I'm back from a catalogue house that sells robotics kits to schools. They want a two-wheel self-balancing robot car for lessons on control, about 2,000 a year. Pupils tune the balance from a phone and load their own programs by cable.

- **Sensing:** it follows 20 mm black tape, measures the distance ahead, and has a camera with its own small screen. It also carries the scanner they already stock, which must see all round. Its base is 36.5 mm square and it stands 31.8 mm high, on four M2 threads 28 mm apart each way.
- **Driving:** at least 0.8 m/s on level indoor floors.
- **Payload:** 3 kg strapped on top, centred over the wheels, with its own centre up to 50 mm above the surface it stands on. The scanner may come off for this.
- **Size:** it stores upright in a crate compartment 220 mm wide, 120 mm deep and 200 mm high.
- **Mass:** at most 1.2 kg with everything fitted, so that a child can lift it in one hand.
- **Power:** the schools own 12.6 V, 1 A lithium chargers with a 5.5 x 2.1 mm plug, so the supply is 10.8 V nominal. Allow 15 W in normal driving. It has to last a double lesson of 80 minutes. The battery needs its UN 38.3 transport report.
- **Wheels:** they stock spare model-car wheels with the 12 mm hexagon fitting, and want those to fit.
- **Abuse:** dry classrooms, dust and small fingers. It will topple, unladen, several times a day, forwards and backwards, and it will run into walls.
- **Repair:** a teacher swaps a wheel, motor, battery or board with hand tools and no soldering.

They are aiming for a works cost of 110 euros without the scanner. At this volume they won't pay for much tooling up front.

# The design

The car is an inverted pendulum, so the wheels have to drive under the body faster than it falls. The hard case is the payload. Three kilograms weigh 29.4 N, and their centre may sit 50 mm above the platform. The scanner must see all round, so it goes on top, and the payload platform is the same plate with the scanner removed. For knocks and unladen falls I take five times the weight, 50 N, until tests give a better figure; a wall at full speed takes more, as the check at the end shows.

**Two motors in one line**

I put two brushed gear motors tail to tail on one line. From mounting face to the end of its encoder cover each takes 56.8 mm. Two of them, with 1.8 mm between and a cheek of sheet outside each, make a chassis 120 mm wide. With 28 mm tyres the car is 192 mm wide, inside the 220 mm. Motors side by side would be narrower, but nobody needs that. They would fill the depth, which is scarcer, and their shafts would no longer share a line.

The gearbox shaft sits 7 mm off centre. I turn it so that the motor lies above the axle, which leaves 22 mm under the gearbox. Turned the other way it would leave 8 mm.

The battery could go low, but under the motors an 18.7 mm thick pack would clear the floor by only 3 mm. Stood on end above the deck, its 71 mm length would add 52 mm and take the car to 238 mm, over the crate. So it lies flat in a bay on the deck. The main board comes above it, and the top plate stands on 44 mm posts that leave room for the plug-in modules. With the scanner on its wedge, the total height is 186 mm.

**What the wheels must hold**

The tyre is 67 mm across. The motor turns its output at 366 rpm on 12 V through 30:1, so 329 rpm on 10.8 V, or 1.15 m/s unloaded. With 50:1 the same motor gives 0.69 m/s, which is too slow. With 19:1 the torque falls by over a third.

Each motor bridge limits its current to 1.83 A, just under the 2 A of the motor plugs. That gives 0.43 N m a wheel after gear losses. The platform is 115 mm above the axle, so the load's lever is 165 mm. Load and body together pull with about 5.1 N m times the sine of the lean. Two wheels, with 0.86 N m together, therefore hold nearly 10 degrees. With 19:1 it would be 6. At the rated 0.1 N m a wheel they hold only about 2 degrees, so large leans must be short.

The last gear stage carries 0.43 N m / 8 mm = 54 N at its teeth, about 100 MPa in a steel pinion. Fully laden, each wheel carries 20 N, 18.3 mm outside the gearbox's boss. That bends the 6 mm shaft to 17 MPa and loads the 10 mm long bronze bush to about 0.7 MPa. Steel bears some 200 MPa in turning bending and sintered bronze some 10 MPa, so the wheel needs no outboard bearing. A ring magnet with 11 pole pairs on the rotor gives 330 lines per wheel turn.

A bought brass coupler with the 12 mm hexagon joins shaft and wheel, and one M3 screw holds the wheel. The ABS rim has a flange on its inner side only, so the natural rubber tyre slides on from outside. A separate red ABS ring, cemented on, forms the outer flange. A foam insert supports the tread.

**Sheet where the tooling money would go**

The chassis is one piece of 2.28 mm 5052 aluminium, a deck with two cheeks and four pierced flanges bent down. A die-cast or moulded chassis would need a large tool, to be paid back over 2,000 cars a year; laser and brake need none. That is the cost target's main decision. The cheeks' slots are open below, so a motor slides up into place and takes four countersunk M3 screws. The two outer deck slots are milled after bending, as they lie only 2.7 mm from the cheeks' bends. The battery bay, top plate and sonar bracket are 1.21 mm sheet of the same alloy. Moulds go only where sheet can't make the shape: wheels, encoder covers and camera case.

The payload passes down the posts into the main board, 10.6 mm from the board's own standoffs. At 7.4 N a post that is 18 MPa, even if only a 10 mm strip of the FR4 works. Below that, the bay cover's walls stand on lugs of the tray, so its small side screws don't carry the weight.

**Eyes at the front, weight at the back**

Eight reflective probes sit on a bar ahead of the wheels. The widest pitch is 14.6 mm, so 20 mm tape can't hide between two of them. A bent bracket under the deck carries this bar and the camera. The two sonar transducers look out under the top plate's front edge.

All this hangs ahead of the axle. I set the pack against the bay's rear wall, yet by my mass estimate the body's centre is still 3.5 mm ahead of the axle and 40 mm above it. It will stand leaning back about 5 degrees, trimmed from the phone. I accept that rather than carry ballast.

Flat on the top plate, the scanner would then look into the floor 2 m behind the car, and ahead its plane would rise by about 90 mm a metre. So it stands on a 5 degree wedge, thick end rearward. The wedge is milled from ABS sheet, as a mould would fix its angle before the lean is measured. Screws straight from the plate into the tilted scanner would bear on one edge of their heads. The scanner's four M2 screws therefore sit in the wedge, square to its slope, and four more hold the wedge to the plate. Their heads lie under the plate, 44 mm above the main board, which is too little for a common driver. So the plate first comes off its posts, with the scanner's and sonar's leads unplugged. With those four out, scanner and wedge lift off together, and the plate goes back for the payload.

Two 10 mm rubber bumpers on the bay's rear wall stop a backward fall at 80 degrees. A forward fall would end after about 16 degrees, on the probes. Two 10 mm rubber pads under the line bar, between the probes, end it at about 11 degrees with the probes still 4 mm clear. That is just beyond the lean that the wheels can hold laden. At 50 N the bar bends to about 130 MPa beside its posts, if only a 10 mm strip works at each, and to about 230 MPa if one pad lands alone. FR4 bears some 345 MPa, but the posts' aluminium M3 studs share that bending and have yet to be worked out.

**Power and leads**

Three 18650 cells give 10.8 V and 2,550 mAh. I buy the pack complete with its protection board, because the transport report then comes with it. Both bridges at their limit and the electronics draw 4.3 A at most, under the 5 A fuse and the pack's 6 A. Seven leads with keyed plugs join the units, and three adhesive clips hold four of them to the bay. The battery's wires leave through a grommet, and the scanner's lead drops through a slot in the top plate.

**Putting it together, and taking it apart**

The deck's nuts and spacers go in first, then the motors, the front group, the tray and the taped-in pack. The cover, main board and head follow, and the wheels come last. For a new battery, a teacher unplugs the battery, motors, camera and line bar from the main board, slides the leads out of their clips, and undoes four M2 screws in the bay's sides, above the tyres. Cover, board and head lift off together, and the pack peels off its tape. A motor comes out downwards once its wheel, plug and four screws are off.

**Check against the brief**

- Speed: to be tested while balancing. The motors' unloaded speed gives 1.15 m/s at 10.8 V and 0.96 m/s when the pack is down to 9 V.
- Payload: missed until the car has feet, and to be tested for strength and for balance. The stresses worked above are low but don't cover every piece from the top plate to the cheeks, and there are nearly 10 degrees of lean in hand. Should the power fail, 3 kg would fall among children's hands: removable feet front and rear must catch the laden car within those 10 degrees, their reach still to be worked out.
- Size: met, 192 x 107 x 186 mm over tyres, camera, bumpers and scanner. Switched off, it tips forward onto its floor pads and is then about 109 mm deep, which still fits.
- Mass: about 1 kg estimated, of which the motors are 305 g and the pack 148 g; to be weighed with the changes below made.
- Power: the motors at rated current take 7.8 W and the sensors 4.5 W, so about 14 W with the rest; to be measured.
- Running time: 27.5 Wh at 15 W is 110 minutes. The diode in the charging path ends the charge near 4.1 V a cell, which leaves about 99. To be tested, as it rests on the 15 W; an aged pack may miss it.
- Charger: met, with the 5.5 x 2.1 mm jack. Its 12.6 V is three cells at 4.2 V, and its 1 A is under the charging path's 1.5 A fuse.
- Spare wheels: the 12 mm hexagon is there, but how their wheels suit its M3 screw and clear the chassis is to be tested.
- Transport report: to be obtained with the pack.
- Tape: the spacing is met. Leaning back, the probes ride about 19 mm over the floor, and higher once rubber is added ahead of the camera. The floor pads reach 4 mm below them, so reading is to be tested with both on.
- Distance, camera and screen, phone link and program socket: fitted, to be tested.
- All-round scan: nothing else reaches the scanner's plane, but that it lies level isn't shown, as the lean is an estimate. A centre 3.5 mm ahead of the axle and 40 mm above it makes 5.0 degrees, which the wedge takes out. Each degree of error counts: one would bring the plane to the floor 10 m away. The wedge's final angle is therefore to be cut to the lean measured with the covers and rubber below in place. Driving tips the plane as well, and how far it then sees has to be worked out from the leans reached.
- Dust and small fingers: missed. The encoders have covers, but the main, sonar and line boards stay open. Bent clear plastic sheet, through which the display can be read, must cover them, open only at plugs, controls and sensors; cooling has to be worked out. The covers must also keep small fingers out of the 8 mm between each tyre and its cheek.
- Falls: to be tested, on the floor pads in front and the bumpers behind, once the line bar's posts are worked out.
- Walls: missed. The camera is the first thing to meet a wall. Rubber must meet it before the camera, at every lean and within the 11 mm of depth left in the crate. Stopping 1 kg from 1.15 m/s in 11 mm takes 60 N on average and more at the peak, so whatever carries the rubber must be worked out for well over my 50 N.
- Repair: met for wheels, battery and the plugged boards. The encoder boards are soldered to their motors, so motor and encoder board must be stocked and swapped as one unit.
- Cost: not costed. Sheet in place of a large tool, one motor for both sides and bought modules serve it. The parts must be priced against the 110 euros, and the moulds for wheels, encoder covers and camera case put to the buyer, before release.

The model that follows has no feet, covers or wall rubber yet. All three hold up its release: the feet and covers because children could be hurt, the wall rubber because the car would miss what you asked.

design.py (build123d, millimetres) builds the pieces and their assembly, and ends with product, the parts list, where each made piece names the folder of its shop programs. Its other words: bodies: what moves as one, the first standing still; joins: how the copies of a body hold; joints: a tree, each at 0 in the pose drawn; holds_by: the pair that keeps a setting, or hand, or load; stops: copies that meet at the end of a range; couples: gears, screws, belts and cables; rolls: how it runs on the floor; cables: drawn only; order: each copy with the way it comes from, and how far; show: about six seconds of the product at work; along: threaded on before the wire is fixed; carries: the load of its use; yearly: how many are made in a year; spec: the ratings, loads, sizes and flows of such a product; turn: leaves its place by turning; drives: what moves each axis; tools: tool points with their payload; balances: it walks, flies, swims or balances. Part 1 of 3:

FILE: design.py
"""Two-wheel self-balancing robot car with lidar, sonar, camera module and line bar."""
import functools
import math

from build123d import *


# ---- Sheet, boards and holes
THICK, THICK_BEND = 2.28, 2.3  # chassis and front bracket; stock sheet and its least radius
THIN, THIN_BEND = 1.21, 1.25  # battery bay, top plate and sonar bracket
THICK_OUT, THIN_OUT = THICK + THICK_BEND, THIN + THIN_BEND
PCB = 1.6
CLEAR = {2: 2.2, 2.5: 2.7, 3: 3.4}
PITCH = {2: 0.4, 2.5: 0.45, 3: 0.5}
SUNK_HEAD = {2: 3.8, 3: 5.6}  # ISO 7046
NUT = {2.5: (5, 2), 3: (5.5, 2.4)}  # ISO 4032: across flats, height
PRESS_NUT = {2: (3.5, 4.5, 1.6), 3: (4.2, 6.3, 1.5)}  # hole in the sheet, body, height
DRAFT, SHUT_OFF = 0.6, 3  # degrees: on moulded walls, and on windows' edges, where the mould's halves shut on each other
ON_BASE = (Align.CENTER, Align.CENTER, Align.MIN)

# ---- Wheel: z along its axis, outward from its middle plane
TYRE_R, TYRE_HALF = 33.5, 14
TRACK_HALF = 82
TREAD_DEPTH, TREAD_COUNT = 1, 24
SHOULDER_R, SHOULDER_Z, SIDEWALL_R = 33.1, 11.2, 30.3
CARCASS = 1.5  # rubber under the grooves
SEAT_R, FLANGE_R, BEAD_Z, BEAD = 25, 26.75, 11.5, 2.25
BARREL_R = 23.3
TREAD_BLOCK = [(2.1, 0.5), (2.1, 3.9), (-5.2, 3.9), (-6.4, 2.9), (-6.4, -1.6), (-4.3, -3.9), (-3.3, -3.9), (-3.3, 0.5)]
TREAD_SIPE = [(0.7, 1.75), (0.7, 2.65), (-5.3, 2.65), (-5.3, -1), (-4.4, -1), (-4.4, 1.75)]
SHOULDER_RIBS = [[(15, 3.9), (8.6, 3.9), (7.6, 2.9), (7.6, -2.9), (8.6, -3.9), (15, -3.9), (15, -2.8), (8.8, -2.8), (8.8, 2.8), (15, 2.8)],
                 [(15, 1.9), (9.8, 1.9), (9.8, -1.9), (15, -1.9), (15, -0.45), (11.4, -0.45), (11.4, 0.45), (15, 0.45)]]
SHOULDER_LEAD = 4.3  # degrees by which a shoulder block leads its centre block
SPOKES, SPOKE_HUB_W, SPOKE_RIM_W, SPOKE_DEPTH = 10, 4.2, 4.4, 5
LUG_R, RING_BORE_R, RING_LIP = 20.3, 24.4, 1
DISH = [(4.5, 5), (13, 10.6), (LUG_R - 0.1, 13.2)]  # face of the spokes
HUB_R, HUB_BACK, HUB_SEAT = 8.5, -7, 2.8
HUB_HEX, HEX_PLAY = 12, 0.06  # the 12 mm hexagon of model car wheels
HEX_RELIEF, HEX_RELIEF_AT = 0.8, 6.15  # the socket's corners are round, and clear the coupler's
PEG_R, PEG_D, PEG_L, PEG_PLAY, PEGS = 22, 1.5, 1.5, 0.3, 5
PEG_HOLE_L = PEG_L + 0.8  # room under each peg for the vestige of the ring's gate
WASHER = (7, 3.2, 0.5)  # ISO 7089 M3
INSERT_R, INSERT_BORE_R, INSERT_HALF = 30.8, 25.1, 9
COUPLER_L, COUPLER_D, COUPLER_HEX_L, COUPLER_BORE_L, SET_SCREW_Z = 18, 12, 7.5, 11, 5
AXLE_Z = TYRE_R

# ---- Gear motor, 37 mm class: z outward from its mounting face, the output shaft toward -y
GEARBOX_D, GEARBOX_L, GEARBOX_BORE, FRONT_PLATE, REAR_PLATE = 37, 21, 35.4, 4, 2.5
MOUNT_R, SHAFT_OFFSET, BOSS_D, BOSS_L = 15.5, 7, 12, 6  # six M3 on a 31 mm circle
SHAFT_D, SHAFT_END, SHAFT_FLAT, FLAT_FROM = 6, 17.6, 2.5, 8
MODULE, PINION, WHEEL_TEETH, SHIFT, BACKLASH = 0.5, 12, (24, 27, 30, 32), 0.25, 0.04  # 30:1
STAGE_Z = [(-18.2, -15.7), (-15.2, -12.5), (-12, -9), (-8.3, -4.1)]
FIRST_PIN_ANGLE, LAST_PIN_ANGLE, GEAR_PIN_D, GEAR_HUB_D = 160, 40, 2, 3.8
PILLAR_R, PILLAR_D, PILLAR_ANGLES = 15.3, 3.5, (38, 215, 318)
BUSH_D, TAIL_D, TAIL_BUSH_D = 8, 3, 4.6
CAN_D, CAN_L, CAN_NOSE_D = 33, 22.3, 7
CAN_WALL, ROTOR_TOOTH = 1.2, 4.5  # the iron that carries the magnets' flux
BELL_D, BELL_T, BELL_BOSS_D, BELL_L = 29, 0.8, 12, 2.5
ROTOR_SHAFT_D, ROTOR_BUSH_D, ROTOR_R, STACK_Z, COMMUTATOR_D = 2, 5, 11, (-37, -25.5), 5.5
CAN_END = -GEARBOX_L - CAN_L
BELL_END = CAN_END - BELL_L
ENCODER_D, ENCODER_T, MOTOR_TAG_Y, HALL_R = 30.4, 1.2, 11.5, 4.8
MAGNET_D, MAGNET_T, MAGNET_GAP = 11, 3, 1.6  # it is pressed on against a shim laid on the Hall latches
MAGNET_Z = BELL_END - ENCODER_T - MAGNET_GAP
CAP_D, CAP_L, CAP_WALL, CAP_WINDOW = 33.8, 13.5, 1.4, (15.4, 9.4)
CAP_BORE_R, BARB, BARB_PLAY, BARB_ARC, BARBS = ENCODER_D / 2 + 0.15, 0.5, 0.15, 16, 2  # they catch 0.35 behind the board
BARB_ARM, BARB_SLIT = (5.2, 10), 1  # each barb stands on an arm between two slits, above and below the motor
BARB_PIN = (4.6, 1.8)  # width and thickness of the opening behind each barb
CAP_KEY, KEY_PLAY = (1, 1), 0.15  # width and height of the rib that clocks the cover in a notch of the board
MOTOR_Z = AXLE_Z + SHAFT_OFFSET

# ---- Chassis: z down from the top of the deck
DECK_Z, CHEEK_X, CHEEK_Y, FLANGE_Y = 68.5, 60, 29.5, 32.5
DECK_X, DECK_Y = CHEEK_X - THICK_OUT, FLANGE_Y - THICK_OUT
CHEEK_R, CHEEK_KNEE, CHEEK_WAIST = 19.3, -18.5, (18.5, -32)
CHEEK_WINDOWS = [[(26, -10), (26, -17.5), (22, -21.5), (18.7, -15.5)], [(23.5, -8), (16.5, -12.8), (11.5, -8)]]
FLANGE_FROM, FLANGE_TO = 23, 53.5
FLANGE_EDGE = [(55.5, -THICK_OUT), (58.2, -7.5), (58.2, -11.3), (28.5, -18.6), (FLANGE_FROM, -16)]
FLANGE_WINDOWS = [[(25.7, -7), (25.7, -13), (29, -15.5), (40.5, -12.6), (36, -7)], [(41, -7), (46, -11.4), (55.5, -9), (54, -7)]]
SLOT_W, SLOT_CORNER, DECK_SLOTS = 6.5, 2, [(15.5, 22), (32.5, 32), (49.5, 41)]  # place and length
BRACKET_SCREWS = [(-13, -22.5), (13, -22.5)]  # a driver reaches them from below, past the motors
# The shaft's end meets the floor of the coupler's bore, which sets the wheel and keeps the coupler 0.6 off the gearbox's boss.
HUB_FLOOR = CHEEK_X - THICK + SHAFT_END - COUPLER_BORE_L + COUPLER_L - TRACK_HALF

# ---- Battery bay
STACK_X, STACK_Y = 40.5, 24  # spacers, standoffs and the board's corner holes
POST_AF, SPACER_L, STANDOFF_L, POST_L, LINE_POST_L, STUD_L = 4.7, 6, 5, 44, 42, {2.5: 4.5, 3: 6}
BAY_X, BAY_Y, BAY_H = 49.4, 31.5, 22
BAY_Z = DECK_Z + SPACER_L
BAY_SCREW_Y, BAY_SCREW_DROP = 25, 6
TRAY_X, TRAY_Y = BAY_X - THIN_OUT, BAY_Y - THIN - 0.35
LID_PLAY = 0.25  # between each tab of the cover and the tray's wall
LID_TAB_X = BAY_X - THIN - LID_PLAY
LID_X, LID_Y = LID_TAB_X - THIN_OUT, BAY_Y - THIN_OUT
LID_WALL_X, LID_FOLD_X, LID_TAB_Y = 47.8, 44.5, 28.2
NUT_EDGE = 4.8  # from a press nut's centre to the sheet's edge
LEAD_IN, LEAD_IN_ANGLE = 5, 15  # the tabs' ends are bent inward
LID_TAB_DROP = BAY_SCREW_DROP + NUT_EDGE + 1
SEAT_X, SEAT_W = 15, 10  # four lugs of the tray's floor carry the cover's walls
NOTCH_X, NOTCH_D, NOTCH_NECK, NOTCH_UP = 41, 7, 5.6, 8.5  # a keyhole that keeps the battery lead's grommet
BATTERY_WIRE = 1.7
CELL_D, CELL_PITCH, CELL_L, SLEEVE, STRAP, PACK_L, PACK_Y = 18.4, 18.7, 65, 0.15, 0.2, 71, 1.9  # three 18650 cells, set back against the camera's weight
PACK_H, CELLS_FROM = CELL_D + 2 * SLEEVE, SLEEVE + STRAP - PACK_L / 2
PAD_SIZE, PAD_CORNER = (56, 36, 1.3), 3  # squeezed by a third
CLIP, CLIP_BASE, CLIP_GAP, CLIP_Z = (13, 10), 1, 2.8, 85
BUMPER, BUMPER_X = (18, 10), (-36, 22)  # they take a backward fall at 80 degrees, 4 mm clear of the leads

# ---- Main board and head
BOARD_SIZE, BOARD_CORNER = (88, 54), 3
BOARD_Z = BAY_Z + BAY_H + STANDOFF_L
POST_X, POST_Y = 30, 22.5
PLATE_Z = BOARD_Z + PCB + POST_L
PLATE_SIZE, PLATE_SLOT_X, PLATE_SLOT = (66.5, 52), 27, (14, 6)
SONAR_Z, SONAR_X, SONAR_D, SONAR_L, MESH_PITCH = 131.3, 13, 16, 10.5, 1.3
FACE_Y, FACE_X, FACE_TOP, FACE_BOTTOM, FACE_NECK = -26, 23.5, -1, -27.1, 18  # z from the top plate's underside
FACE_SCREW, WAFER_HEAD = (20.5, -18.7), (4, 0.8)
FOOT_BACK = -8
SONAR_HOLES, SONAR_SPACER_L, SONAR_BOARD = (41, 17), 6, (46, 22)
LIDAR_AT, LIDAR_W, LIDAR_SEAM, LIDAR_BOX_H, LIDAR_H, LIDAR_HEAD_D = (1.5, 1.5), 36.5, 15, 20, 31.8, 34.2
LIDAR_TAPER, LIDAR_WALL, LIDAR_SOCKET_Z, LIDAR_WINDOW_Z, LIDAR_HEADING = 1.5, 1.4, 4.7, 27, -45
LIDAR_RIBS = [4, 8, 8.5, 8, 10.5, 8, 8.5, 8, 4]
LIDAR_HOLES, LIDAR_BEARING_Z, LIDAR_MOTOR_Z = 28, (6, 12), (8, 12)
LIDAR_LEAN = 5  # degrees by which the car stands leaning back, and its wedge levels the lidar
WEDGE_H, WEDGE_FLOOR, WEDGE_HOLES = 4.5, 1.3, (8, 14)  # height at its middle, and what the lidar's screws clamp

# ---- Camera module: x and y as seen from the front, z forward from its back
CAMERA_Y, CAMERA_Z = -43, 69.5
CAMERA_W, CAMERA_H, CAMERA_D, CAMERA_CORNER, CAMERA_WALL = 57, 41.2, 22.5, 2.6, 1.6
BROW_HALF, BROW_TOP, BROW_CROWN, BROW_FLARE, BROW_D, LENS_Y, LENS_D = 9.6, 30.4, 0.8, 4.5, 20.3, 25.5, 5.4
SENSOR_BODY, SENSOR_POST, SENSOR_CORING = (6, 3), (4.6, 1.3), (5.9, 3.4)
SCREEN = (40.8, 30.6)  # 2.0 inch
BEZEL, BEZEL_T, BEZEL_CORNER, BEZEL_PLAY = (54.2, 38.4), 1.5, 1.4, 0.15
PANEL, PANEL_X = (47.8, 34.6, 2.2), -1.6  # the 240 x 320 panel, with its driver's ledge at the left end
PANEL_POCKET, SHELF_WINDOW, SHELF_T, LEAD_WAY = (52.6, 35), (40, 28), 1.4, 7.6  # a shelf backs the panel all round
SHELF_Z = CAMERA_D - BEZEL_T - PANEL[2] - 0.1
CAMERA_BOARD, CAMERA_BOARD_T, CAMERA_BOARD_Z = (52.6, 37), 1, 12.6
CAMERA_SCREWS, CAMERA_MOUNT = (47.2, 32.2), (12, 8)
RIB, RIB_PITCH, USB_TONGUE, ANTENNA, ANTENNA_X = (1.2, 33, 4.5), 8, 10.6, (7, 22, 0.3), -20.5
USB_MOUTH_X, USB_Y, USB_WINDOW, PORT_WINDOW = CAMERA_W / 2 - 0.3, 9.1, (9.4, 3.6), (12.5, 5.2)
BRACKET_HALF, BRACKET_BACK, BRACKET_TOP = 20, -14, 84
BRACKET_WINDOW, BRACKET_FORK = (16, 14), (14, 10)  # they take weight off the front
BRACKET_Z = DECK_Z - 2 * THICK

# ---- Line bar
LINE_POST = (15.5, -34.4)
LINE_Z = BRACKET_Z - LINE_POST_L - PCB
LINE_HALF, LINE_FRONT, LINE_BACK, LINE_TAB = 52, -58, -39, (25, -28.5)
PROBE_FIRST, PROBE_PITCH, PROBE_Y, PROBE = 3.7, 14.6, -51.8, (4.9, 6.4, 6.2)
PROBE_X = sorted(side * (PROBE_FIRST + k * PROBE_PITCH) for side in (-1, 1) for k in range(4))
FLOOR_PAD = (8, 7, 10)  # they meet the floor before the probes in a forward fall
FLOOR_PADS = [(side * (PROBE_FIRST + PROBE_PITCH / 2), -53.5) for side in (-1, 1)]

# ---- Plugs, sockets and other parts that stand on the boards
PH, HEADER, HEADER_H, HEADER_BAR = 2, 2.54, 8.5, 2.5  # JST PH and 0.1 inch headers
PH_ROOM, PH_DEPTH, PH_PLUG_L, PH_UPRIGHT_H, PH_SIDE_H, PH_SIDE_FRONT = 3.5, 4.8, 6.9, 6, 4.8, -6.25
VH, VH_FRONT, VH_H, VH_PLUG_L = 3.96, -13.4, 8.5, 13  # JST VH
USB_C = (8.94, 7.35, 3.2)  # USB Type-C receptacle
USB_A = (14.2, 5.7, 13.1)  # USB Type-A receptacle, on edge
JACK_FRONT, JACK_AXIS = -13.75, 6.5  # for a 5.5 x 2.1 barrel plug
SWITCH, SWITCH_FRONT, SWITCH_TRAVEL = (16, 7, 7.3), -4.9, 4
KEY, KEY_PLUNGER, KEY_TRAVEL = (4.5, 2.6), (2.4, 5), 0.25
CAPACITOR = (8, 10.2)
LEG, GRIP = 2.8, 0.04  # a plug is so much wider than its socket
CLIPPED_LEG = ENCODER_T + 1  # the motor sockets' legs are clipped after soldering, to stay clear of the end bell


def row(count, pitch, hole, y=0):
    return [((k - (count - 1) / 2) * pitch, y, hole) for k in range(count)]


# Legs of each part: x, y and the hole in the board
LEGS = {
    "Upright socket": row(4, PH, 0.75), "Side socket": row(4, PH, 0.75), "Motor socket": row(6, PH, 0.75),
    "Battery socket": row(2, VH, 1.7), "Header 4": row(4, HEADER, 1), "Header 6": row(6, HEADER, 1),
    "Debug header": row(3, HEADER, 1, HEADER / 2) + row(3, HEADER, 1, -HEADER / 2),
    "Power switch": row(3, 4.7, 1.8), "Charging jack": [(0, 0, 1), (-6, 0, 1), (-3, -4.7, 1)],
    "USB-A socket": [(-5.5 + PH * k, 0, 0.9) for k in range(4)] + row(2, 7, 1.3, 2.6) + row(2, 7, 1.3, -2.6), "USB-C socket": [],
    "Key": row(2, 3, 0.9, 2.5) + row(2, 3, 0.9, -2.5), "Bulk capacitor": row(2, 3.5, 0.8),
    "Transducer": row(2, 10, 1), "Line probe": row(2, HEADER, 0.8, 1.4) + row(2, HEADER, 0.8, -1.4),
}
# Parts of each board: piece, x, y, angle, and whether it hangs underneath. A side socket opens toward its own -y.
MAIN_PARTS = {
    "J1": ("Battery socket", 22.2, 13.6, 180, False),
    "J2": ("Motor socket", -19.5, 20.9, 180, False), "J3": ("Motor socket", -4, 20.9, 180, False),
    "J4": ("Upright socket", -41.5, -12, 90, False), "J5": ("Upright socket", -35.7, -12, 90, False),
    "J6": ("Upright socket", -41.5, 14.8, 90, False), "J7": ("Upright socket", -35.7, 14.8, 90, False),
    "J8": ("Side socket", -37.9, 1.5, -90, False), "J9": ("Side socket", 37.9, -1.5, 90, False),
    "J10": ("Header 6", -16, -25.2, 0, False), "J11": ("Header 4", 11.8, 24, 0, False), "C1": ("Bulk capacitor", 18.2, 3.6, 90, False),
    "J13": ("Debug header", -27.5, 15.5, 0, False), "J14": ("USB-C socket", 20, -23.7, 0, False),
    "J15": ("USB-A socket", 37.4, 12, 0, False), "J16": ("Charging jack", 31.25, -15, 180, False),
    "SW1": ("Power switch", 1.8, -22.5, 0, False), "SW2": ("Key", (STACK_X + POST_X) / 2, -23.2, 0, False),
}
SONAR_PARTS = {"LS1": ("Transducer", -SONAR_X, 0, 90, False), "MK1": ("Transducer", SONAR_X, 0, 90, False), "J1": ("Upright socket", 0, 7, 0, True)}
LINE_PARTS = {**{f"U{k + 2}": ("Line probe", x, PROBE_Y, 0, True) for k, x in enumerate(PROBE_X)},
              "J1": ("Side socket", 31.5, -45.2, 180, True), "J2": ("Side socket", 44, -45.2, 180, True)}
CAMERA_PARTS = {"J1": ("Side socket", 0.1 - CAMERA_W / 2 - PH_SIDE_FRONT, 0, -90, False),
                "J2": ("USB-C socket", USB_MOUTH_X - USB_C[1] / 2, USB_Y, 90, False),
                "J3": ("USB-C socket", USB_MOUTH_X - USB_C[1] / 2, -USB_Y, 90, False)}
ENCODER_PARTS = {"J1": ("Motor socket", CAP_D / 2 + PH_SIDE_FRONT - 0.2, 0, 90, False)}


def seat(part, thickness=PCB):
    """Where a part stands on its board."""
    _, x, y, angle, below = part
    return Pos(x, y, 0) * Rot(0, 0, angle) * Rot(0, 180, 0) if below else Pos(x, y, thickness) * Rot(0, 0, angle)


def leg_holes(parts):
    return [((seat(part) * Pos(x, y)).position, d) for part in parts.values() for x, y, d in LEGS[part[0]]]


def corners(x, y):
    return [(sx * x, sy * y) for sy in (-1, 1) for sx in (-1, 1)]


def polar(r, degrees, about=(0, 0)):
    return about[0] + r * math.cos(math.radians(degrees)), about[1] + r * math.sin(math.radians(degrees))


def outline(points, radius=0, plane=Plane.XY):
    """A polygon with rounded corners."""
    with BuildSketch(plane) as sketch:
        with BuildLine():
            Polyline(*points, close=True)
        make_face()
        if radius:
            fillet(sketch.vertices(), radius)
    return sketch.sketch


def section(points):
    """Half a section through z, to revolve."""
    return outline(points, plane=Plane.XZ)


def fold(centre, along, out, thickness, radius):
    """The section of a right-angle bend about centre, from the direction out a quarter turn about along."""
    with BuildSketch(Plane(centre, x_dir=out, z_dir=along)) as sketch:
        Circle(radius + thickness)
        Circle(radius, mode=Mode.SUBTRACT)
        Rectangle(20, 20, align=Align.MIN, mode=Mode.INTERSECT)
    return sketch.sketch


def rod(d, z0, z1, at=(0, 0), bore=0):
    """A round bar or sleeve along z."""
    with BuildPart() as bar:
        with BuildSketch(Plane.XY.offset(z0)):
            with Locations(at):
                Circle(d / 2)
                if bore:
                    Circle(bore / 2, mode=Mode.SUBTRACT)
        extrude(amount=z1 - z0)
    return bar.part


def block(x, y, z):
    """A box between the given pairs of limits."""
    return Solid.make_box(x[1] - x[0], y[1] - y[0], z[1] - z[0], Plane((x[0], y[0], z[0])))


def about(size):
    return -size / 2, size / 2


def legs(piece, top=0.5):
    length = CLIPPED_LEG if piece == "Motor socket" else LEG
    return [rod(0.65 * hole, -length, top, (x, y)) for x, y, hole in LEGS[piece]]


# ================= Sheet metal
def deck_outline(slots=DECK_SLOTS):
    with BuildSketch() as deck:
        Rectangle(2 * DECK_X, 2 * DECK_Y)
        for x, length in slots:
            with Locations((x, 0), (-x, 0)):
                RectangleRounded(SLOT_W, length, SLOT_CORNER, mode=Mode.SUBTRACT)
    return deck.sketch


def cheek_outline():
    with BuildSketch() as cheek:
        add(outline([(0, -THICK_OUT), (0, CHEEK_WAIST[1]), CHEEK_WAIST, (CHEEK_Y, CHEEK_KNEE), (CHEEK_Y, -THICK_OUT)]))
        for window in CHEEK_WINDOWS:
            add(outline(window, 0.5), mode=Mode.SUBTRACT)
        mirror(about=Plane.YZ)
        with Locations((0, MOTOR_Z - DECK_Z)):
            Circle(CHEEK_R)
        with Locations((0, AXLE_Z - DECK_Z - CHEEK_R / 2)):  # open below, so that each motor slides up into place
            SlotCenterToCenter(CHEEK_R, BOSS_D + 0.5, rotation=90, mode=Mode.SUBTRACT)
        fillet(cheek.vertices().group_by(Axis.Y)[0], 1.5)
    return cheek.sketch


def flange_outline():
    """The two pierced flanges of one long edge."""
    with BuildSketch() as flange:
        add(outline([(FLANGE_FROM, -THICK_OUT), *reversed(FLANGE_EDGE)]))
        fillet(flange.vertices().filter_by(lambda v: v.Y < -THICK_OUT - 1), 1.5)
        for window in FLANGE_WINDOWS:
            add(outline(window, 0.5), mode=Mode.SUBTRACT)
        mirror(about=Plane.YZ)
    return flange.sketch


MOUNT_HOLES = [polar(MOUNT_R, 60 * k) for k in range(6)]
MOTOR_SCREWS = MOUNT_HOLES[:4]


def make_chassis():
    with BuildPart() as chassis:
        extrude(deck_outline(), -THICK, dir=(0, 0, 1))
        for side in (-1, 1):
            extrude(fold((side * DECK_X, 0, -THICK_OUT), (0, side, 0), (0, 0, 1), THICK, THICK_BEND), CHEEK_Y, both=True)
            cheek = Plane((side * CHEEK_X, 0, 0), x_dir=(0, side, 0), z_dir=(side, 0, 0))
            extrude(cheek * cheek_outline(), THICK, dir=-cheek.z_dir)
            for x in (-1, 1):
                middle = (x * (FLANGE_FROM + FLANGE_TO) / 2, side * DECK_Y, -THICK_OUT)
                extrude(fold(middle, (-side, 0, 0), (0, 0, 1), THICK, THICK_BEND), (FLANGE_TO - FLANGE_FROM) / 2, both=True)
            flange = Plane((0, side * FLANGE_Y, 0), x_dir=(-side, 0, 0), z_dir=(0, side, 0))
            extrude(flange * flange_outline(), THICK, dir=-flange.z_dir)
            with Locations(cheek * Pos(0, MOTOR_Z - DECK_Z)), Locations(*MOTOR_SCREWS):
                CounterSinkHole(CLEAR[3] / 2, SUNK_HEAD[3] / 2, THICK + 1, 90)
        with Locations(*corners(STACK_X, STACK_Y)):
            Hole(CLEAR[3] / 2, THICK)
        with Locations(*BRACKET_SCREWS):
            Hole(PRESS_NUT[3][0] / 2, THICK)
    return chassis.part


def bracket_foot():
    with BuildSketch() as foot:
        front = CAMERA_Y + THICK_OUT
        with Locations((0, front)):
            Rectangle(2 * BRACKET_HALF, BRACKET_BACK - front, align=(Align.CENTER, Align.MIN))
        fillet(foot.vertices().group_by(Axis.Y)[-1], 3)
        with Locations((0, BRACKET_BACK - 4)):
            RectangleRounded(*BRACKET_WINDOW, 2, align=(Align.CENTER, Align.MAX), mode=Mode.SUBTRACT)
    return foot.sketch


def bracket_upright():
    with BuildSketch() as upright:
        with Locations((0, THICK_OUT)):
            Rectangle(2 * BRACKET_HALF, BRACKET_TOP - BRACKET_Z - THICK_OUT, align=(Align.CENTER, Align.MIN))
        with Locations((0, BRACKET_TOP - BRACKET_Z)):
            RectangleRounded(BRACKET_FORK[0], 2 * BRACKET_FORK[1], 3, mode=Mode.SUBTRACT)
        fillet(upright.vertices().group_by(Axis.Y)[-1], 3)
        with Locations(*[(side * CAMERA_MOUNT[0], CAMERA_Z + CAMERA_MOUNT[1] - BRACKET_Z) for side in (-1, 1)]):
            Circle(CLEAR[3] / 2, mode=Mode.SUBTRACT)
    return upright.sketch


LINE_POSTS = [(side * LINE_POST[0], LINE_POST[1]) for side in (-1, 1)]


def make_front_bracket():
    with BuildPart() as bracket:
        extrude(bracket_foot(), THICK)
        extrude(fold((0, CAMERA_Y + THICK_OUT, THICK_OUT), (1, 0, 0), (0, -1, 0), THICK, THICK_BEND), BRACKET_HALF, both=True)
        extrude(Plane.XZ.offset(-CAMERA_Y) * bracket_upright(), THICK, dir=(0, 1, 0))
        with Locations(Plane.XY.offset(THICK)), Locations(*BRACKET_SCREWS, *LINE_POSTS):
            Hole(CLEAR[3] / 2, THICK)
    return bracket.part


def tray_floor():
    with BuildSketch() as floor:
        Rectangle(2 * TRAY_X, 2 * TRAY_Y)
        with GridLocations(2 * SEAT_X, 0, 2, 1):
            RectangleRounded(SEAT_W, 2 * BAY_Y, 0.6)
        with Locations(*corners(STACK_X, STACK_Y)):
            Circle(CLEAR[3] / 2, mode=Mode.SUBTRACT)
    return floor.sketch


def tray_wall():
    half = [(TRAY_Y, THIN_OUT), (BAY_Y, THIN_OUT + 1), (BAY_Y, BAY_H - 2.5), (BAY_Y - 3, BAY_H)]
    with BuildSketch() as wall:
        add(outline(half + [(-y, z) for y, z in reversed(half)]))
        fillet(wall.vertices().filter_by(lambda v: v.Y > BAY_H / 2), 2)
    return wall.sketch


def make_battery_tray():
    with BuildPart() as tray:
        extrude(tray_floor(), THIN)
        for side in (-1, 1):
            extrude(fold((side * TRAY_X, 0, THIN_OUT), (0, -side, 0), (0, 0, -1), THIN, THIN_BEND), TRAY_Y, both=True)
            wall = Plane((side * BAY_X, 0, 0), x_dir=(0, side, 0), z_dir=(side, 0, 0))
            extrude(wall * tray_wall(), THIN, dir=-wall.z_dir)
            with Locations(wall * Pos(0, BAY_H - BAY_SCREW_DROP)), GridLocations(2 * BAY_SCREW_Y, 0, 2, 1):
                CounterSinkHole(CLEAR[2] / 2, SUNK_HEAD[2] / 2, THIN + 1, 90)
    return tray.part


def lid_top():
    with BuildSketch() as top:
        Rectangle(2 * LID_X, 2 * LID_Y)
        with Locations(*corners(STACK_X, STACK_Y)):
            Circle(CLEAR[2.5] / 2, mode=Mode.SUBTRACT)
    return top.sketch


def lid_wall(notched):
    half = [(LID_FOLD_X, -THIN_OUT), (LID_WALL_X, -THIN_OUT - 0.5), (LID_WALL_X, 1.5 - BAY_H), (LID_WALL_X - 1.5, -BAY_H)]
    with BuildSketch() as wall:
        add(outline(half + [(-x, z) for x, z in reversed(half)]))
        with Locations((0, -BAY_H)), GridLocations(2 * SEAT_X, 0, 2, 1):
            Rectangle(SEAT_W + 4 * LID_PLAY, 2 * THIN, mode=Mode.SUBTRACT)
        if notched:
            with Locations((-NOTCH_X, NOTCH_UP - BAY_H)):
                Circle(NOTCH_D / 2, mode=Mode.SUBTRACT)
                Rectangle(NOTCH_NECK, 2 * NOTCH_UP, align=(Align.CENTER, Align.MAX), mode=Mode.SUBTRACT)
    return wall.sketch


def lid_tab():
    """It widens round its press nuts."""
    wide = BAY_SCREW_Y + NUT_EDGE
    half = [(LID_TAB_Y, -THIN_OUT), (wide, -THIN_OUT - 1), (wide, 2 - LID_TAB_DROP), (LID_TAB_Y, -LID_TAB_DROP)]
    return outline(half + [(-y, z) for y, z in reversed(half)])


def lead_in():
    """The section of a tab's bent end, in x and z."""
    centre, down = (LID_X, -LID_TAB_DROP), -LEAD_IN_ANGLE
    inner, outer = [[polar(r, down * k / 2, centre) for k in range(3)] for r in (THIN_BEND, THIN_OUT)]
    with BuildSketch(Plane.XZ) as sketch:
        with BuildLine():
            ThreePointArc(*inner)
            ThreePointArc(*outer)
            Line(inner[0], outer[0])
            Polyline(inner[2], polar(LEAD_IN, down - 90, inner[2]), polar(LEAD_IN, down - 90, outer[2]), outer[2])
        make_face()
    return sketch.sketch


def make_battery_cover():
    with BuildPart() as lid:
        extrude(lid_top(), THIN, dir=(0, 0, -1))
        for side in (-1, 1):
            extrude(fold((0, side * LID_Y, -THIN_OUT), (-side, 0, 0), (0, 0, 1), THIN, THIN_BEND), LID_FOLD_X, both=True)
            wall = Plane((0, side * BAY_Y, 0), x_dir=(-side, 0, 0), z_dir=(0, side, 0))
            extrude(wall * lid_wall(side > 0), THIN, dir=-wall.z_dir)
            extrude(fold((side * LID_X, 0, -THIN_OUT), (0, side, 0), (0, 0, 1), THIN, THIN_BEND), LID_TAB_Y, both=True)
            tab = Plane((side * LID_TAB_X, 0, 0), x_dir=(0, side, 0), z_dir=(side, 0, 0))
            extrude(tab * lid_tab(), THIN, dir=-tab.z_dir)
            extrude(Rot(0, 0, 90 - 90 * side) * lead_in(), LID_TAB_Y, both=True)
            with Locations(tab * Pos(0, -BAY_SCREW_DROP)), GridLocations(2 * BAY_SCREW_Y, 0, 2, 1):
                Hole(PRESS_NUT[2][0] / 2, THIN)
    return lid.part


FACE_SCREWS = [(side * FACE_SCREW[0], FACE_SCREW[1]) for side in (-1, 1)]
WEDGE_SCREWS = [(LIDAR_AT[0] + x, LIDAR_AT[1] + y) for x, y in corners(*WEDGE_HOLES)]


def plate_outline():
    with BuildSketch() as plate:
        RectangleRounded(*PLATE_SIZE, 2.5)
        with Locations((-PLATE_SLOT_X, LIDAR_AT[1]), (PLATE_SLOT_X, LIDAR_AT[1])):
            SlotOverall(*PLATE_SLOT, rotation=90, mode=Mode.SUBTRACT)
        with Locations(*corners(POST_X, POST_Y)):
            Circle(CLEAR[2.5] / 2, mode=Mode.SUBTRACT)
        with Locations(*WEDGE_SCREWS, *FACE_SCREWS):
            Circle(CLEAR[2] / 2 + 0.1, mode=Mode.SUBTRACT)
    return plate.sketch


def make_top_plate():
    with BuildPart() as plate:
        extrude(plate_outline(), THIN)
    return plate.part


SONAR_SCREWS = corners(SONAR_HOLES[0] / 2, SONAR_HOLES[1] / 2)


def face_outline():
    with BuildSketch() as face:
        with Locations((0, FACE_TOP)):
            Rectangle(2 * FACE_X, FACE_TOP - FACE_BOTTOM, align=(Align.CENTER, Align.MAX))
        fillet(face.vertices().group_by(Axis.Y)[0], 3)
        fillet(face.vertices().group_by(Axis.Y)[-1], 1)
        with Locations((0, -THIN_OUT)):
            Rectangle(2 * FACE_NECK, THIN_OUT, align=(Align.CENTER, Align.MIN), mode=Mode.SUBTRACT)
            with GridLocations(2 * FACE_NECK + THIN, 0, 2, 1):
                SlotCenterToCenter(3, THIN, rotation=90, mode=Mode.SUBTRACT)
        with Locations((0, SONAR_Z - PLATE_Z)):
            with GridLocations(2 * SONAR_X, 0, 2, 1):
                Circle(SONAR_D / 2 + 0.3, mode=Mode.SUBTRACT)
            with Locations(*SONAR_SCREWS):
                Circle(CLEAR[2] / 2 + 0.1, mode=Mode.SUBTRACT)
    return face.sketch


def face_foot():
    front = FACE_Y + THIN_OUT
    with BuildSketch() as foot:
        with Locations((0, front)):
            RectangleRounded(2 * (FACE_SCREW[0] + NUT_EDGE), FOOT_BACK - front, 1.5, align=(Align.CENTER, Align.MIN))
        with Locations(*WEDGE_SCREWS[:2]):  # room for their heads
            Circle(2.5, mode=Mode.SUBTRACT)
    return foot.sketch


def make_sonar_bracket():
    with BuildPart() as bracket:
        extrude(face_foot(), THIN, dir=(0, 0, -1))
        extrude(fold((0, FACE_Y + THIN_OUT, -THIN_OUT), (1, 0, 0), (0, 0, 1), THIN, THIN_BEND), FACE_NECK, both=True)
        extrude(Plane.XZ.offset(-FACE_Y) * face_outline(), THIN, dir=(0, 1, 0))
        with Locations(*FACE_SCREWS):
            Hole(PRESS_NUT[2][0] / 2, THIN)
    return bracket.part


# ================= Lidar wedge and floor pads
WEDGE_SEAT = Pos(0, 0, WEDGE_H) * Rot(LIDAR_LEAN, 0, 0)


def make_lidar_wedge():
    """The lidar's screws sit in it, square to its slope."""
    with BuildPart() as wedge:
        extrude(rounded((LIDAR_W, LIDAR_W), 3), 2 * WEDGE_H)
        add(WEDGE_SEAT * block(about(2 * LIDAR_W), about(2 * LIDAR_W), (0, 3 * WEDGE_H)), mode=Mode.SUBTRACT)
        for at in corners(LIDAR_HOLES / 2, LIDAR_HOLES / 2):
            add(WEDGE_SEAT * rod(CLEAR[2], -3 * WEDGE_H, 1, at), mode=Mode.SUBTRACT)
            add(WEDGE_SEAT * rod(4.6, -3 * WEDGE_H, -WEDGE_FLOOR, at), mode=Mode.SUBTRACT)
        add([rod(2, 0, 2 * WEDGE_H, at) for at in corners(*WEDGE_HOLES)], mode=Mode.SUBTRACT)  # M2
    return wedge.part


def make_floor_pad():
    with BuildPart() as pad:
        extrude(rounded(FLOOR_PAD[:2], 1), FLOOR_PAD[2])
    return pad.part


# ================= Wheel
def crown(sink, side_z):
    """The tyre's section out to its tread, sunk by so much, with its sidewalls at side_z."""
    with BuildSketch(Plane.XZ) as sketch:
        with BuildLine():
            shoulder, side = (SHOULDER_R - sink, SHOULDER_Z - sink / 4), (SIDEWALL_R - sink / 4, side_z)
            ThreePointArc((shoulder[0], -shoulder[1]), (TYRE_R - sink, 0), shoulder)
            for way in (-1, 1):
                RadiusArc((shoulder[0], way * shoulder[1]), (side[0], way * side[1]), -way * 3.4)
            Polyline((side[0], side_z), (FLANGE_R + 0.1, side_z), (FLANGE_R + 0.1, -side_z), (side[0], -side_z))
        make_face()
    return sketch.sketch


def tyre_room():
    """The air space inside the tyre, down to its beads."""
    inner, top, wide = BEAD_Z - BEAD, TREAD_DEPTH + CARCASS, TYRE_HALF - BEAD
    half = [(0, inner), (FLANGE_R + 1.3, inner), (FLANGE_R + 2, wide), (SIDEWALL_R - 0.3, wide), (SHOULDER_R - top + 0.1, inner + 1.2)]
    with BuildSketch(Plane.XZ) as sketch:
        with BuildLine():
            Polyline(*[(r, -z) for r, z in reversed(half)], *half)
            ThreePointArc(half[-1], (TYRE_R - top, 0), (half[-1][0], -half[-1][1]))
        make_face()
    return sketch.sketch


@functools.cache
def tread_blocks():
    """One pitch of the maze: two hooked centre blocks and the ribs of both shoulders."""
    with BuildPart() as skin:
        revolve(crown(0, TYRE_HALF - 0.15), Axis.Z)
        revolve(crown(TREAD_DEPTH + 0.6, TYRE_HALF - 0.7), Axis.Z, mode=Mode.SUBTRACT)
    with BuildPart() as pitch:
        with BuildSketch() as hook:
            add(outline(TREAD_BLOCK))
            add(outline(TREAD_SIPE), mode=Mode.SUBTRACT)
        for way in (1, -1):
            ground = Plane((SIDEWALL_R - 0.5, 0, 0), x_dir=(0, 0, way), z_dir=(1, 0, 0))
            extrude(ground * hook.sketch, 5, dir=ground.z_dir)
            shoulder = Plane(Rot(0, 0, way * SHOULDER_LEAD) * ground.location)
            for rib in SHOULDER_RIBS:
                extrude(shoulder * outline(rib), 5, dir=shoulder.z_dir)
        add(skin.part, mode=Mode.INTERSECT)
    return pitch.solids()


@functools.cache
def make_tyre():
    with BuildPart() as tyre:
        revolve(crown(TREAD_DEPTH, TYRE_HALF), Axis.Z)
        add(rod(2 * FLANGE_R + 1, -BEAD_Z, BEAD_Z, bore=2 * SEAT_R))
        revolve(tyre_room(), Axis.Z, mode=Mode.SUBTRACT)
        with Locations((0, 0, 0)), PolarLocations(0, TREAD_COUNT):
            add(tread_blocks())
    return tyre.part


def make_tyre_insert():
    with BuildPart() as ring:
        half = [(INSERT_BORE_R + 0.2, INSERT_HALF), (INSERT_R - 0.3, INSERT_HALF)]
        with BuildSketch(Plane.XZ) as cut:
            add(outline([(INSERT_BORE_R, 0), *half, (INSERT_R, 0), *[(r, -z) for r, z in reversed(half)]]))
            fillet(cut.vertices().filter_by(lambda v: abs(v.Y) > 1), 1.5)
        revolve(axis=Axis.Z)
    return ring.part


def lean(height, angle=DRAFT):
    return height * math.tan(math.radians(angle))


def dish(depth):
    """The section of the spokes, so deep behind their face."""
    with BuildSketch(Plane.XZ) as sketch:
        with BuildLine():
            ThreePointArc(*DISH)
            back = [(r, z - depth) for r, z in DISH]
            Polyline(DISH[-1], (DISH[-1][0], BEAD_Z), (BARREL_R + 0.5, BEAD_Z), (BARREL_R + 0.5, BEAD_Z - depth), (back[-1][0], BEAD_Z - depth))
            ThreePointArc((back[-1][0], BEAD_Z - depth), (back[1][0], back[1][1] - 0.6), back[0])
            Line(back[0], DISH[0])
        make_face()
    return sketch.sketch


PEG_PLACES = [polar(PEG_R, 360 * k / PEGS) for k in range(PEGS)]


@functools.cache
def make_rim():
    with BuildPart() as spokes:
        with BuildSketch(Plane.XY.offset(TYRE_HALF)):
            with PolarLocations(0, SPOKES):
                add(outline([(3, -SPOKE_HUB_W / 2), (SEAT_R, -SPOKE_RIM_W / 2), (SEAT_R, SPOKE_RIM_W / 2), (3, SPOKE_HUB_W / 2)]))
            Circle(HUB_R + 0.5)
        extrude(amount=-TYRE_HALF, taper=1)
        revolve(dish(SPOKE_DEPTH), Axis.Z, mode=Mode.INTERSECT)
    with BuildPart() as rim:
        slope = lean(BEAD_Z)
        revolve(section([(BARREL_R, BEAD_Z), (SEAT_R - slope, BEAD_Z), (SEAT_R + slope, -BEAD_Z), (FLANGE_R, -BEAD_Z),
                         (FLANGE_R, -TYRE_HALF), (BARREL_R + 2.4 * slope, -TYRE_HALF)]), Axis.Z)
        revolve(section([(0, HUB_BACK), (HUB_R - slope, HUB_BACK), (HUB_R + slope, HUB_SEAT + 3.5),
                         (DISH[0][0], HUB_SEAT + 1.5), (DISH[0][0], HUB_SEAT), (0, HUB_SEAT)]), Axis.Z)
        add(spokes.part)
        with BuildSketch(Plane.XY.offset(HUB_FLOOR)):
            RegularPolygon(HUB_HEX / 2, 6, major_radius=False)
        extrude(amount=HUB_BACK - HUB_FLOOR, taper=-DRAFT, mode=Mode.SUBTRACT)
        with Locations((0, 0, HUB_BACK)), PolarLocations(HEX_RELIEF_AT, 6):
            Cone(HEX_RELIEF + lean(HUB_FLOOR - HUB_BACK), HEX_RELIEF, HUB_FLOOR - HUB_BACK, align=ON_BASE, mode=Mode.SUBTRACT)
        add(rod(CLEAR[3], HUB_FLOOR, HUB_SEAT), mode=Mode.SUBTRACT)
        add([rod(PEG_D + PEG_PLAY, BEAD_Z - PEG_HOLE_L, BEAD_Z, at) for at in PEG_PLACES], mode=Mode.SUBTRACT)
    return rim.part


def make_bead_ring():
    """It closes the rim's outer side and holds the tyre's bead."""
    high = TYRE_HALF - BEAD_Z
    with BuildPart() as ring:
        revolve(section([(BARREL_R, 0), (FLANGE_R, 0), (FLANGE_R - 0.05, high), (RING_BORE_R + 0.05, high), (RING_BORE_R, RING_LIP),
                         (BARREL_R + 0.05, RING_LIP)]), Axis.Z)
        with BuildSketch():
            with PolarLocations(LUG_R, SPOKES):
                Rectangle(RING_BORE_R + 0.5 - LUG_R, SPOKE_RIM_W, align=(Align.MIN, Align.CENTER))
        extrude(amount=high, taper=1)
        add([rod(PEG_D, -PEG_L, 0, at) for at in PEG_PLACES])
    return ring.part


SET_SCREW_ANGLES = (90, 210)


def make_coupler():
    """Bought: the hexagon coupler that is sold for these motors and wheels."""
    round_end = COUPLER_L - COUPLER_HEX_L
    with BuildPart() as coupler:
        with BuildSketch(Plane.XY.offset(round_end)):
            RegularPolygon(HUB_HEX / 2 - HEX_PLAY, 6, major_radius=False)
        extrude(amount=COUPLER_HEX_L)
        revolve(section([(0, 0), (7, 0), (7, COUPLER_L - 1), (6, COUPLER_L), (0, COUPLER_L)]), Axis.Z, mode=Mode.INTERSECT)
        revolve(section([(0, 0), (COUPLER_D / 2 - 0.4, 0), (COUPLER_D / 2, 0.4), (COUPLER_D / 2, round_end), (0, round_end)]), Axis.Z)
        revolve(section([(0, 0), (SHAFT_D / 2 + 0.4, 0), (SHAFT_D / 2, 0.4), (SHAFT_D / 2, COUPLER_BORE_L), (1.5, COUPLER_BORE_L),
                         (1.5, COUPLER_L), (0, COUPLER_L)]), Axis.Z, mode=Mode.SUBTRACT)  # 6 H7 and M3
        for angle in SET_SCREW_ANGLES:
            with BuildSketch(Plane((0, 0, SET_SCREW_Z), z_dir=polar(1, angle))):
                Circle(3 / 2)  # M3
            extrude(amount=COUPLER_D, mode=Mode.SUBTRACT)
    return coupler.part


# ================= Gear motor (bought
def gear(teeth, shift, z):
    """An involute gear with a tooth on +x."""
    angle = math.radians(20)
    pitch = MODULE * teeth / 2
    base, tip, root = pitch * math.cos(angle), pitch + MODULE * (1 + shift), pitch - MODULE * (1.25 - shift)

    def flank(r, turn, way):
        roll = math.acos(min(base / r, 1))
        half = (math.pi / 2 + 2 * shift * math.tan(angle) - BACKLASH / MODULE) / teeth + math.tan(angle) - angle - math.tan(roll) + roll
        return polar(r, turn + way * math.degrees(half))

    with BuildSketch(Plane.XY.offset(z)) as sketch:
        with BuildLine():
            for k in range(teeth):
                turn = 360 * k / teeth
                for way in (-1, 1):
                    ThreePointArc(*[flank(r, turn, way) for r in (root, pitch, tip)])
                Line(flank(tip, turn, -1), flank(tip, turn, 1))
                Line(flank(root, turn, 1), flank(root, turn + 360 / teeth, -1))
        make_face()
    return sketch.sketch


def gear_train():
    """Place and angle of the rotor, the three cluster gears and the output shaft."""
    apart = [MODULE * (PINION + teeth) / 2 for teeth in WHEEL_TEETH]
    output = (0, -SHAFT_OFFSET)
    first, last = polar(apart[0], FIRST_PIN_ANGLE), polar(apart[3], LAST_PIN_ANGLE, output)
    span = math.dist(first, last)
    bearing = lambda a, b: math.degrees(math.atan2(b[1] - a[1], b[0] - a[0]))
    opening = math.degrees(math.acos((apart[1] ** 2 + span ** 2 - apart[2] ** 2) / (2 * apart[1] * span)))
    places = [(0, 0), first, polar(apart[1], bearing(first, last) + opening, first), last, output]
    angles = [0]
    for stage in (3, 2, 1, 0):
        line = bearing(places[stage + 1], places[stage])
        angles.insert(0, line + 180 + 180 / PINION + (line - angles[0]) * WHEEL_TEETH[stage] / PINION)
    return places, angles


GEAR_AT, GEAR_ANGLE = gear_train()
FRAME_TOP = REAR_PLATE - GEARBOX_L


def make_gearbox_housing():
    with BuildPart() as housing:
        add(rod(GEARBOX_D, -GEARBOX_L, 0))
        chamfer(housing.edges().group_by(Axis.Z)[0], 0.3)
        add(rod(BOSS_D, 0, BOSS_L, GEAR_AT[4]))
        chamfer(housing.edges().group_by(Axis.Z)[-1], 0.5)
        add(rod(GEARBOX_BORE, -GEARBOX_L, -FRONT_PLATE), mode=Mode.SUBTRACT)
        add(rod(BUSH_D, -FRONT_PLATE, BOSS_L, GEAR_AT[4]), mode=Mode.SUBTRACT)
        add([rod(3, -FRONT_PLATE, 0, at) for at in MOUNT_HOLES], mode=Mode.SUBTRACT)  # M3
        add([rod(GEAR_PIN_D, -FRONT_PLATE, -1.5, at) for at in GEAR_AT[1:4]], mode=Mode.SUBTRACT)
        with PolarLocations(GEARBOX_D / 2, 4, 26):  # crimps
            Box(1.2, 3.5, 4, mode=Mode.SUBTRACT)
    return housing.part


def make_gearbox_frame():
    with BuildPart() as frame:
        add(rod(GEARBOX_BORE, -GEARBOX_L, FRAME_TOP, bore=CAN_NOSE_D))
        add(rod(TAIL_BUSH_D, -GEARBOX_L, FRAME_TOP, GEAR_AT[4]), mode=Mode.SUBTRACT)
        add([rod(PILLAR_D, FRAME_TOP, -FRONT_PLATE, polar(PILLAR_R, angle)) for angle in PILLAR_ANGLES])
        add([rod(GEAR_PIN_D, FRAME_TOP, -2, at) for at in GEAR_AT[1:4]])
    return frame.part


def make_output_bush():
    return rod(BUSH_D, -FRONT_PLATE, BOSS_L, bore=SHAFT_D + 0.03)


def make_tail_bush():
    return rod(TAIL_BUSH_D, -GEARBOX_L, FRAME_TOP, bore=TAIL_D + 0.05)


def make_cluster(stage):
    """The wheel of one stage on the pinion of the next."""
    wheel, pinion = STAGE_Z[stage], STAGE_Z[stage + 1]
    with BuildPart() as cluster:
        add(rod(GEAR_HUB_D, FRAME_TOP + 0.05, -FRONT_PLATE - 0.05))
        extrude(gear(WHEEL_TEETH[stage], -SHIFT, wheel[0]), wheel[1] - wheel[0], dir=(0, 0, 1))
        extrude(gear(PINION, SHIFT, wheel[1]), pinion[1] - wheel[1], dir=(0, 0, 1))
        add(rod(GEAR_PIN_D + 0.05, FRAME_TOP, 0), mode=Mode.SUBTRACT)
    return cluster.part


def make_output_shaft():
    with BuildPart() as shaft:
        add(rod(SHAFT_D - 0.02, STAGE_Z[3][1], SHAFT_END))
        chamfer(shaft.edges().group_by(Axis.Z)[-1], 0.4)
        add(block(about(SHAFT_D), (SHAFT_FLAT, SHAFT_D), (FLAT_FROM, SHAFT_END)), mode=Mode.SUBTRACT)
        extrude(gear(WHEEL_TEETH[3], -SHIFT, STAGE_Z[3][0]), STAGE_Z[3][1] - STAGE_Z[3][0], dir=(0, 0, 1))
        add(rod(TAIL_D + 1, FRAME_TOP + 0.05, STAGE_Z[3][0]))
        add(rod(TAIL_D, 0.3 - GEARBOX_L, STAGE_Z[3][0]))
    return shaft.part


def make_motor_can():
    r, front = CAN_D / 2, -GEARBOX_L
    with BuildPart() as can:
        revolve(section([(r, CAN_END), (r, front - 0.8), (r - 0.8, front), (CAN_NOSE_D / 2, front), (CAN_NOSE_D / 2, FRAME_TOP), (ROTOR_BUSH_D / 2, FRAME_TOP),
                         (ROTOR_BUSH_D / 2, front - CAN_WALL), (r - CAN_WALL - 0.4, front - CAN_WALL), (r - CAN_WALL, front - CAN_WALL - 0.4),
                         (r - CAN_WALL, CAN_END)]), Axis.Z)
    return can.part


def make_field_magnet():
    with BuildPart() as magnet:
        revolve(section([(ROTOR_R + 0.4, STACK_Z[0] - 1.5), (CAN_D / 2 - CAN_WALL, STACK_Z[0] - 1.5), (CAN_D / 2 - CAN_WALL, STACK_Z[1] + 1.5),
                         (ROTOR_R + 0.4, STACK_Z[1] + 1.5)]), Axis.Z, 130)
    return magnet.part


def make_end_bell():
    """With its two brushes and their solder tags."""
    with BuildPart() as bell:
        add(rod(BELL_BOSS_D, BELL_END, CAN_END, bore=ROTOR_BUSH_D))
        add(rod(BELL_D, CAN_END - BELL_T, CAN_END, bore=ROTOR_BUSH_D))
        add(rod(CAN_D - 2 * CAN_WALL, CAN_END, CAN_END + 2, bore=BELL_D - 1))
        for side in (-1, 1):
            add(block(about(2.5), sorted((side * (COMMUTATOR_D / 2 + 0.03), side * 14.5)), (CAN_END, CAN_END + 2.8)))
            add(rod(1.4, BELL_END - LEG, CAN_END, (0, side * MOTOR_TAG_Y)))
    return bell.part


def make_rotor_bush():
    return rod(ROTOR_BUSH_D, 0, BELL_L, bore=ROTOR_SHAFT_D + 0.04)


def make_motor_rotor():
    with BuildPart() as rotor:
        with BuildSketch(Plane.XY.offset(STACK_Z[0])):
            Circle(ROTOR_R)
            Circle(ROTOR_R - 1.8, mode=Mode.SUBTRACT)
            with PolarLocations(ROTOR_R, 3, 60):
                Rectangle(6, 2.5, mode=Mode.SUBTRACT)
            with PolarLocations(0, 3):
                Rectangle(ROTOR_R - 1, ROTOR_TOOTH, align=(Align.MIN, Align.CENTER))
            Circle(3)
        extrude(amount=STACK_Z[1] - STACK_Z[0])
        add(rod(ROTOR_SHAFT_D, MAGNET_Z - MAGNET_T - 0.3, STAGE_Z[0][0]))
        add(rod(4, STACK_Z[1], -GEARBOX_L - 0.1))
        extrude(gear(PINION, SHIFT, STAGE_Z[0][0]), STAGE_Z[0][1] - STAGE_Z[0][0], dir=(0, 0, 1))
    return rotor.part

def make_rotor_winding():
    """Three coils and the commutator."""
    with BuildPart() as winding:
        for k in range(3):
            with BuildSketch(Plane((*polar(4.2, 120 * k), sum(STACK_Z) / 2), x_dir=(0, 0, 1), z_dir=polar(1, 120 * k))):
                RectangleRounded(STACK_Z[1] - STACK_Z[0] + 5, 8.6, 2.5)
                Rectangle(STACK_Z[1] - STACK_Z[0], ROTOR_TOOTH, mode=Mode.SUBTRACT)
            extrude(amount=3.8)
        add(rod(9.4, STACK_Z[0] - 3, STACK_Z[0] - 1.5, bore=ROTOR_SHAFT_D))
        add(rod(COMMUTATOR_D, CAN_END + 0.1, STACK_Z[0] - 3, bore=ROTOR_SHAFT_D))
    return winding.part


def make_encoder_magnet():
    return rod(MAGNET_D, -MAGNET_T, 0, bore=ROTOR_SHAFT_D - 0.04)


def cover_room():
    """The cup's hollow, with its key left standing."""
    width, height = CAP_KEY
    with BuildPart() as room:
        revolve(section([(0, 0), (CAP_BORE_R + lean(BELL_L), 0), (CAP_BORE_R - lean(CAP_L - CAP_WALL - BELL_L), CAP_L - CAP_WALL), (0, CAP_L - CAP_WALL)]), Axis.Z)
        fillet(room.edges().group_by(Axis.Z)[-1], 0.5)
        with BuildSketch(Plane.XY.offset(BELL_T + 0.4)):
            with Locations((height - CAP_BORE_R, 0)):
                Rectangle(2 * height, width, align=(Align.MAX, Align.CENTER))
        extrude(amount=CAP_L, taper=-DRAFT, mode=Mode.SUBTRACT)
    return room.part


def barb_arcs(points, arc):
    """A section swept over each barb's arc."""
    with BuildPart() as one:
        revolve(section(points), Axis.Z, arc)
    return [Rot(0, 0, 360 * (k + 0.5) / BARBS - arc / 2) * one.part for k in range(BARBS)]


BARB_Z = BELL_L - BARB_PLAY


def barb_windows():
    """The mould's pins come down through these to form the barbs' backs."""
    width, thickness = BARB_PIN
    with BuildPart() as pins:
        with BuildSketch(Plane.XY.offset(BARB_Z)):
            with PolarLocations(CAP_BORE_R, BARBS, 180 / BARBS):
                Rectangle(2 * thickness, width)
        extrude(amount=CAP_L - BARB_Z, taper=-SHUT_OFF)
        revolve(section([(0, BARB_Z), (CAP_BORE_R + 0.05, BARB_Z), (CAP_BORE_R + 0.05 + lean(CAP_L), CAP_L), (0, CAP_L)]), Axis.Z, mode=Mode.INTERSECT)
    return pins.solids()


def make_encoder_cover():
    with BuildPart() as cover:
        with BuildSketch():
            Circle(CAP_D / 2)
        extrude(amount=CAP_L, taper=DRAFT)
        fillet(cover.edges().group_by(Axis.Z)[-1], 0.8)
        add([cover_room(), *cover_slots(), *barb_windows()], mode=Mode.SUBTRACT)
        add(barb_arcs([(CAP_BORE_R + 0.2, 0), (CAP_BORE_R, 0.2), (CAP_BORE_R - BARB, BARB_Z - 0.4), (CAP_BORE_R - BARB, BARB_Z),
                       (CAP_BORE_R + 0.2, BARB_Z)], BARB_ARC))
    return cover.part


def cover_slots():
    """The socket's window and the slits beside the barbs, all open to the rim."""
    inner, deep, mouth = CAP_BORE_R - 3, 7, BARB_SLIT + 2 * lean(BARB_ARM[1], SHUT_OFF)
    with BuildPart() as slots:
        with BuildSketch():
            with Locations((inner + deep / 2, 0)):
                Rectangle(deep, CAP_WINDOW[0])
        extrude(amount=CAP_WINDOW[1], taper=SHUT_OFF)
        with BuildSketch():
            with GridLocations(BARB_ARM[0] + mouth, 2 * CAP_BORE_R + 1, 2, 2):
                Rectangle(mouth, 5)
        extrude(amount=BARB_ARM[1], taper=SHUT_OFF)
    return slots.solids()


# ================= Camera module
def camera_body(inset, z0, z1):
    """The case between two depths, so far inside its skin."""
    inset += lean(z0 - CAMERA_WALL)
    with BuildPart() as body:
        with BuildSketch(Plane.XY.offset(z0)):
            RectangleRounded(CAMERA_W - 2 * inset, CAMERA_H - 2 * inset, max(CAMERA_CORNER - inset, 0.8))
        extrude(amount=z1 - z0, taper=DRAFT)
    return body.part


def brow_outline():
    """The raised lens boss, crowned on top, which flares into the top of the case."""
    foot, toe = CAMERA_H / 2 - 0.2, BROW_HALF + BROW_FLARE
    with BuildSketch() as brow:
        with BuildLine():
            Polyline((-toe, foot), (-toe, foot - 1.3), (toe, foot - 1.3), (toe, foot))
            RadiusArc((toe, foot), (BROW_HALF, foot + BROW_FLARE), BROW_FLARE)
            Line((BROW_HALF, foot + BROW_FLARE), (BROW_HALF, BROW_TOP))
            ThreePointArc((BROW_HALF, BROW_TOP), (0, BROW_TOP + BROW_CROWN), (-BROW_HALF, BROW_TOP))
            Line((-BROW_HALF, BROW_TOP), (-BROW_HALF, foot + BROW_FLARE))
            RadiusArc((-BROW_HALF, foot + BROW_FLARE), (-toe, foot), BROW_FLARE)
        make_face()
        fillet(brow.vertices().group_by(Axis.Y)[-1], 1.8)
    return brow.sketch


CAMERA_BOSSES = corners(CAMERA_SCREWS[0] / 2, CAMERA_SCREWS[1] / 2)
CAMERA_PARTS_Z = CAMERA_BOARD_Z - CAMERA_BOARD_T
SENSOR_Z = BROW_D - CAMERA_WALL


def usb_windows():
    """Two USB-C mouths in the left wall."""
    with BuildPart() as windows:
        with BuildSketch(Plane((2.2 - CAMERA_W / 2, 0, CAMERA_PARTS_Z), x_dir=(0, -1, 0), z_dir=(-1, 0, 0))):
            with Locations((-USB_Y, -USB_C[2] / 2), (USB_Y, -USB_C[2] / 2)):
                RectangleRounded(*USB_WINDOW, 1.4)
        extrude(amount=4, taper=-1)
    return windows.solids()


def port_slot():
    """The four-way port stands flush in the right wall. Its window runs out to the rim, and a tongue of the back closes it"""
    with BuildPart() as slot:
        with BuildSketch(Plane.XY.offset(CAMERA_WALL)):
            with Locations((CAMERA_W / 2, 0)):
                Rectangle(6, PORT_WINDOW[0])
        extrude(amount=CAMERA_PARTS_Z + 0.1 - CAMERA_WALL, taper=SHUT_OFF)
    return slot.part
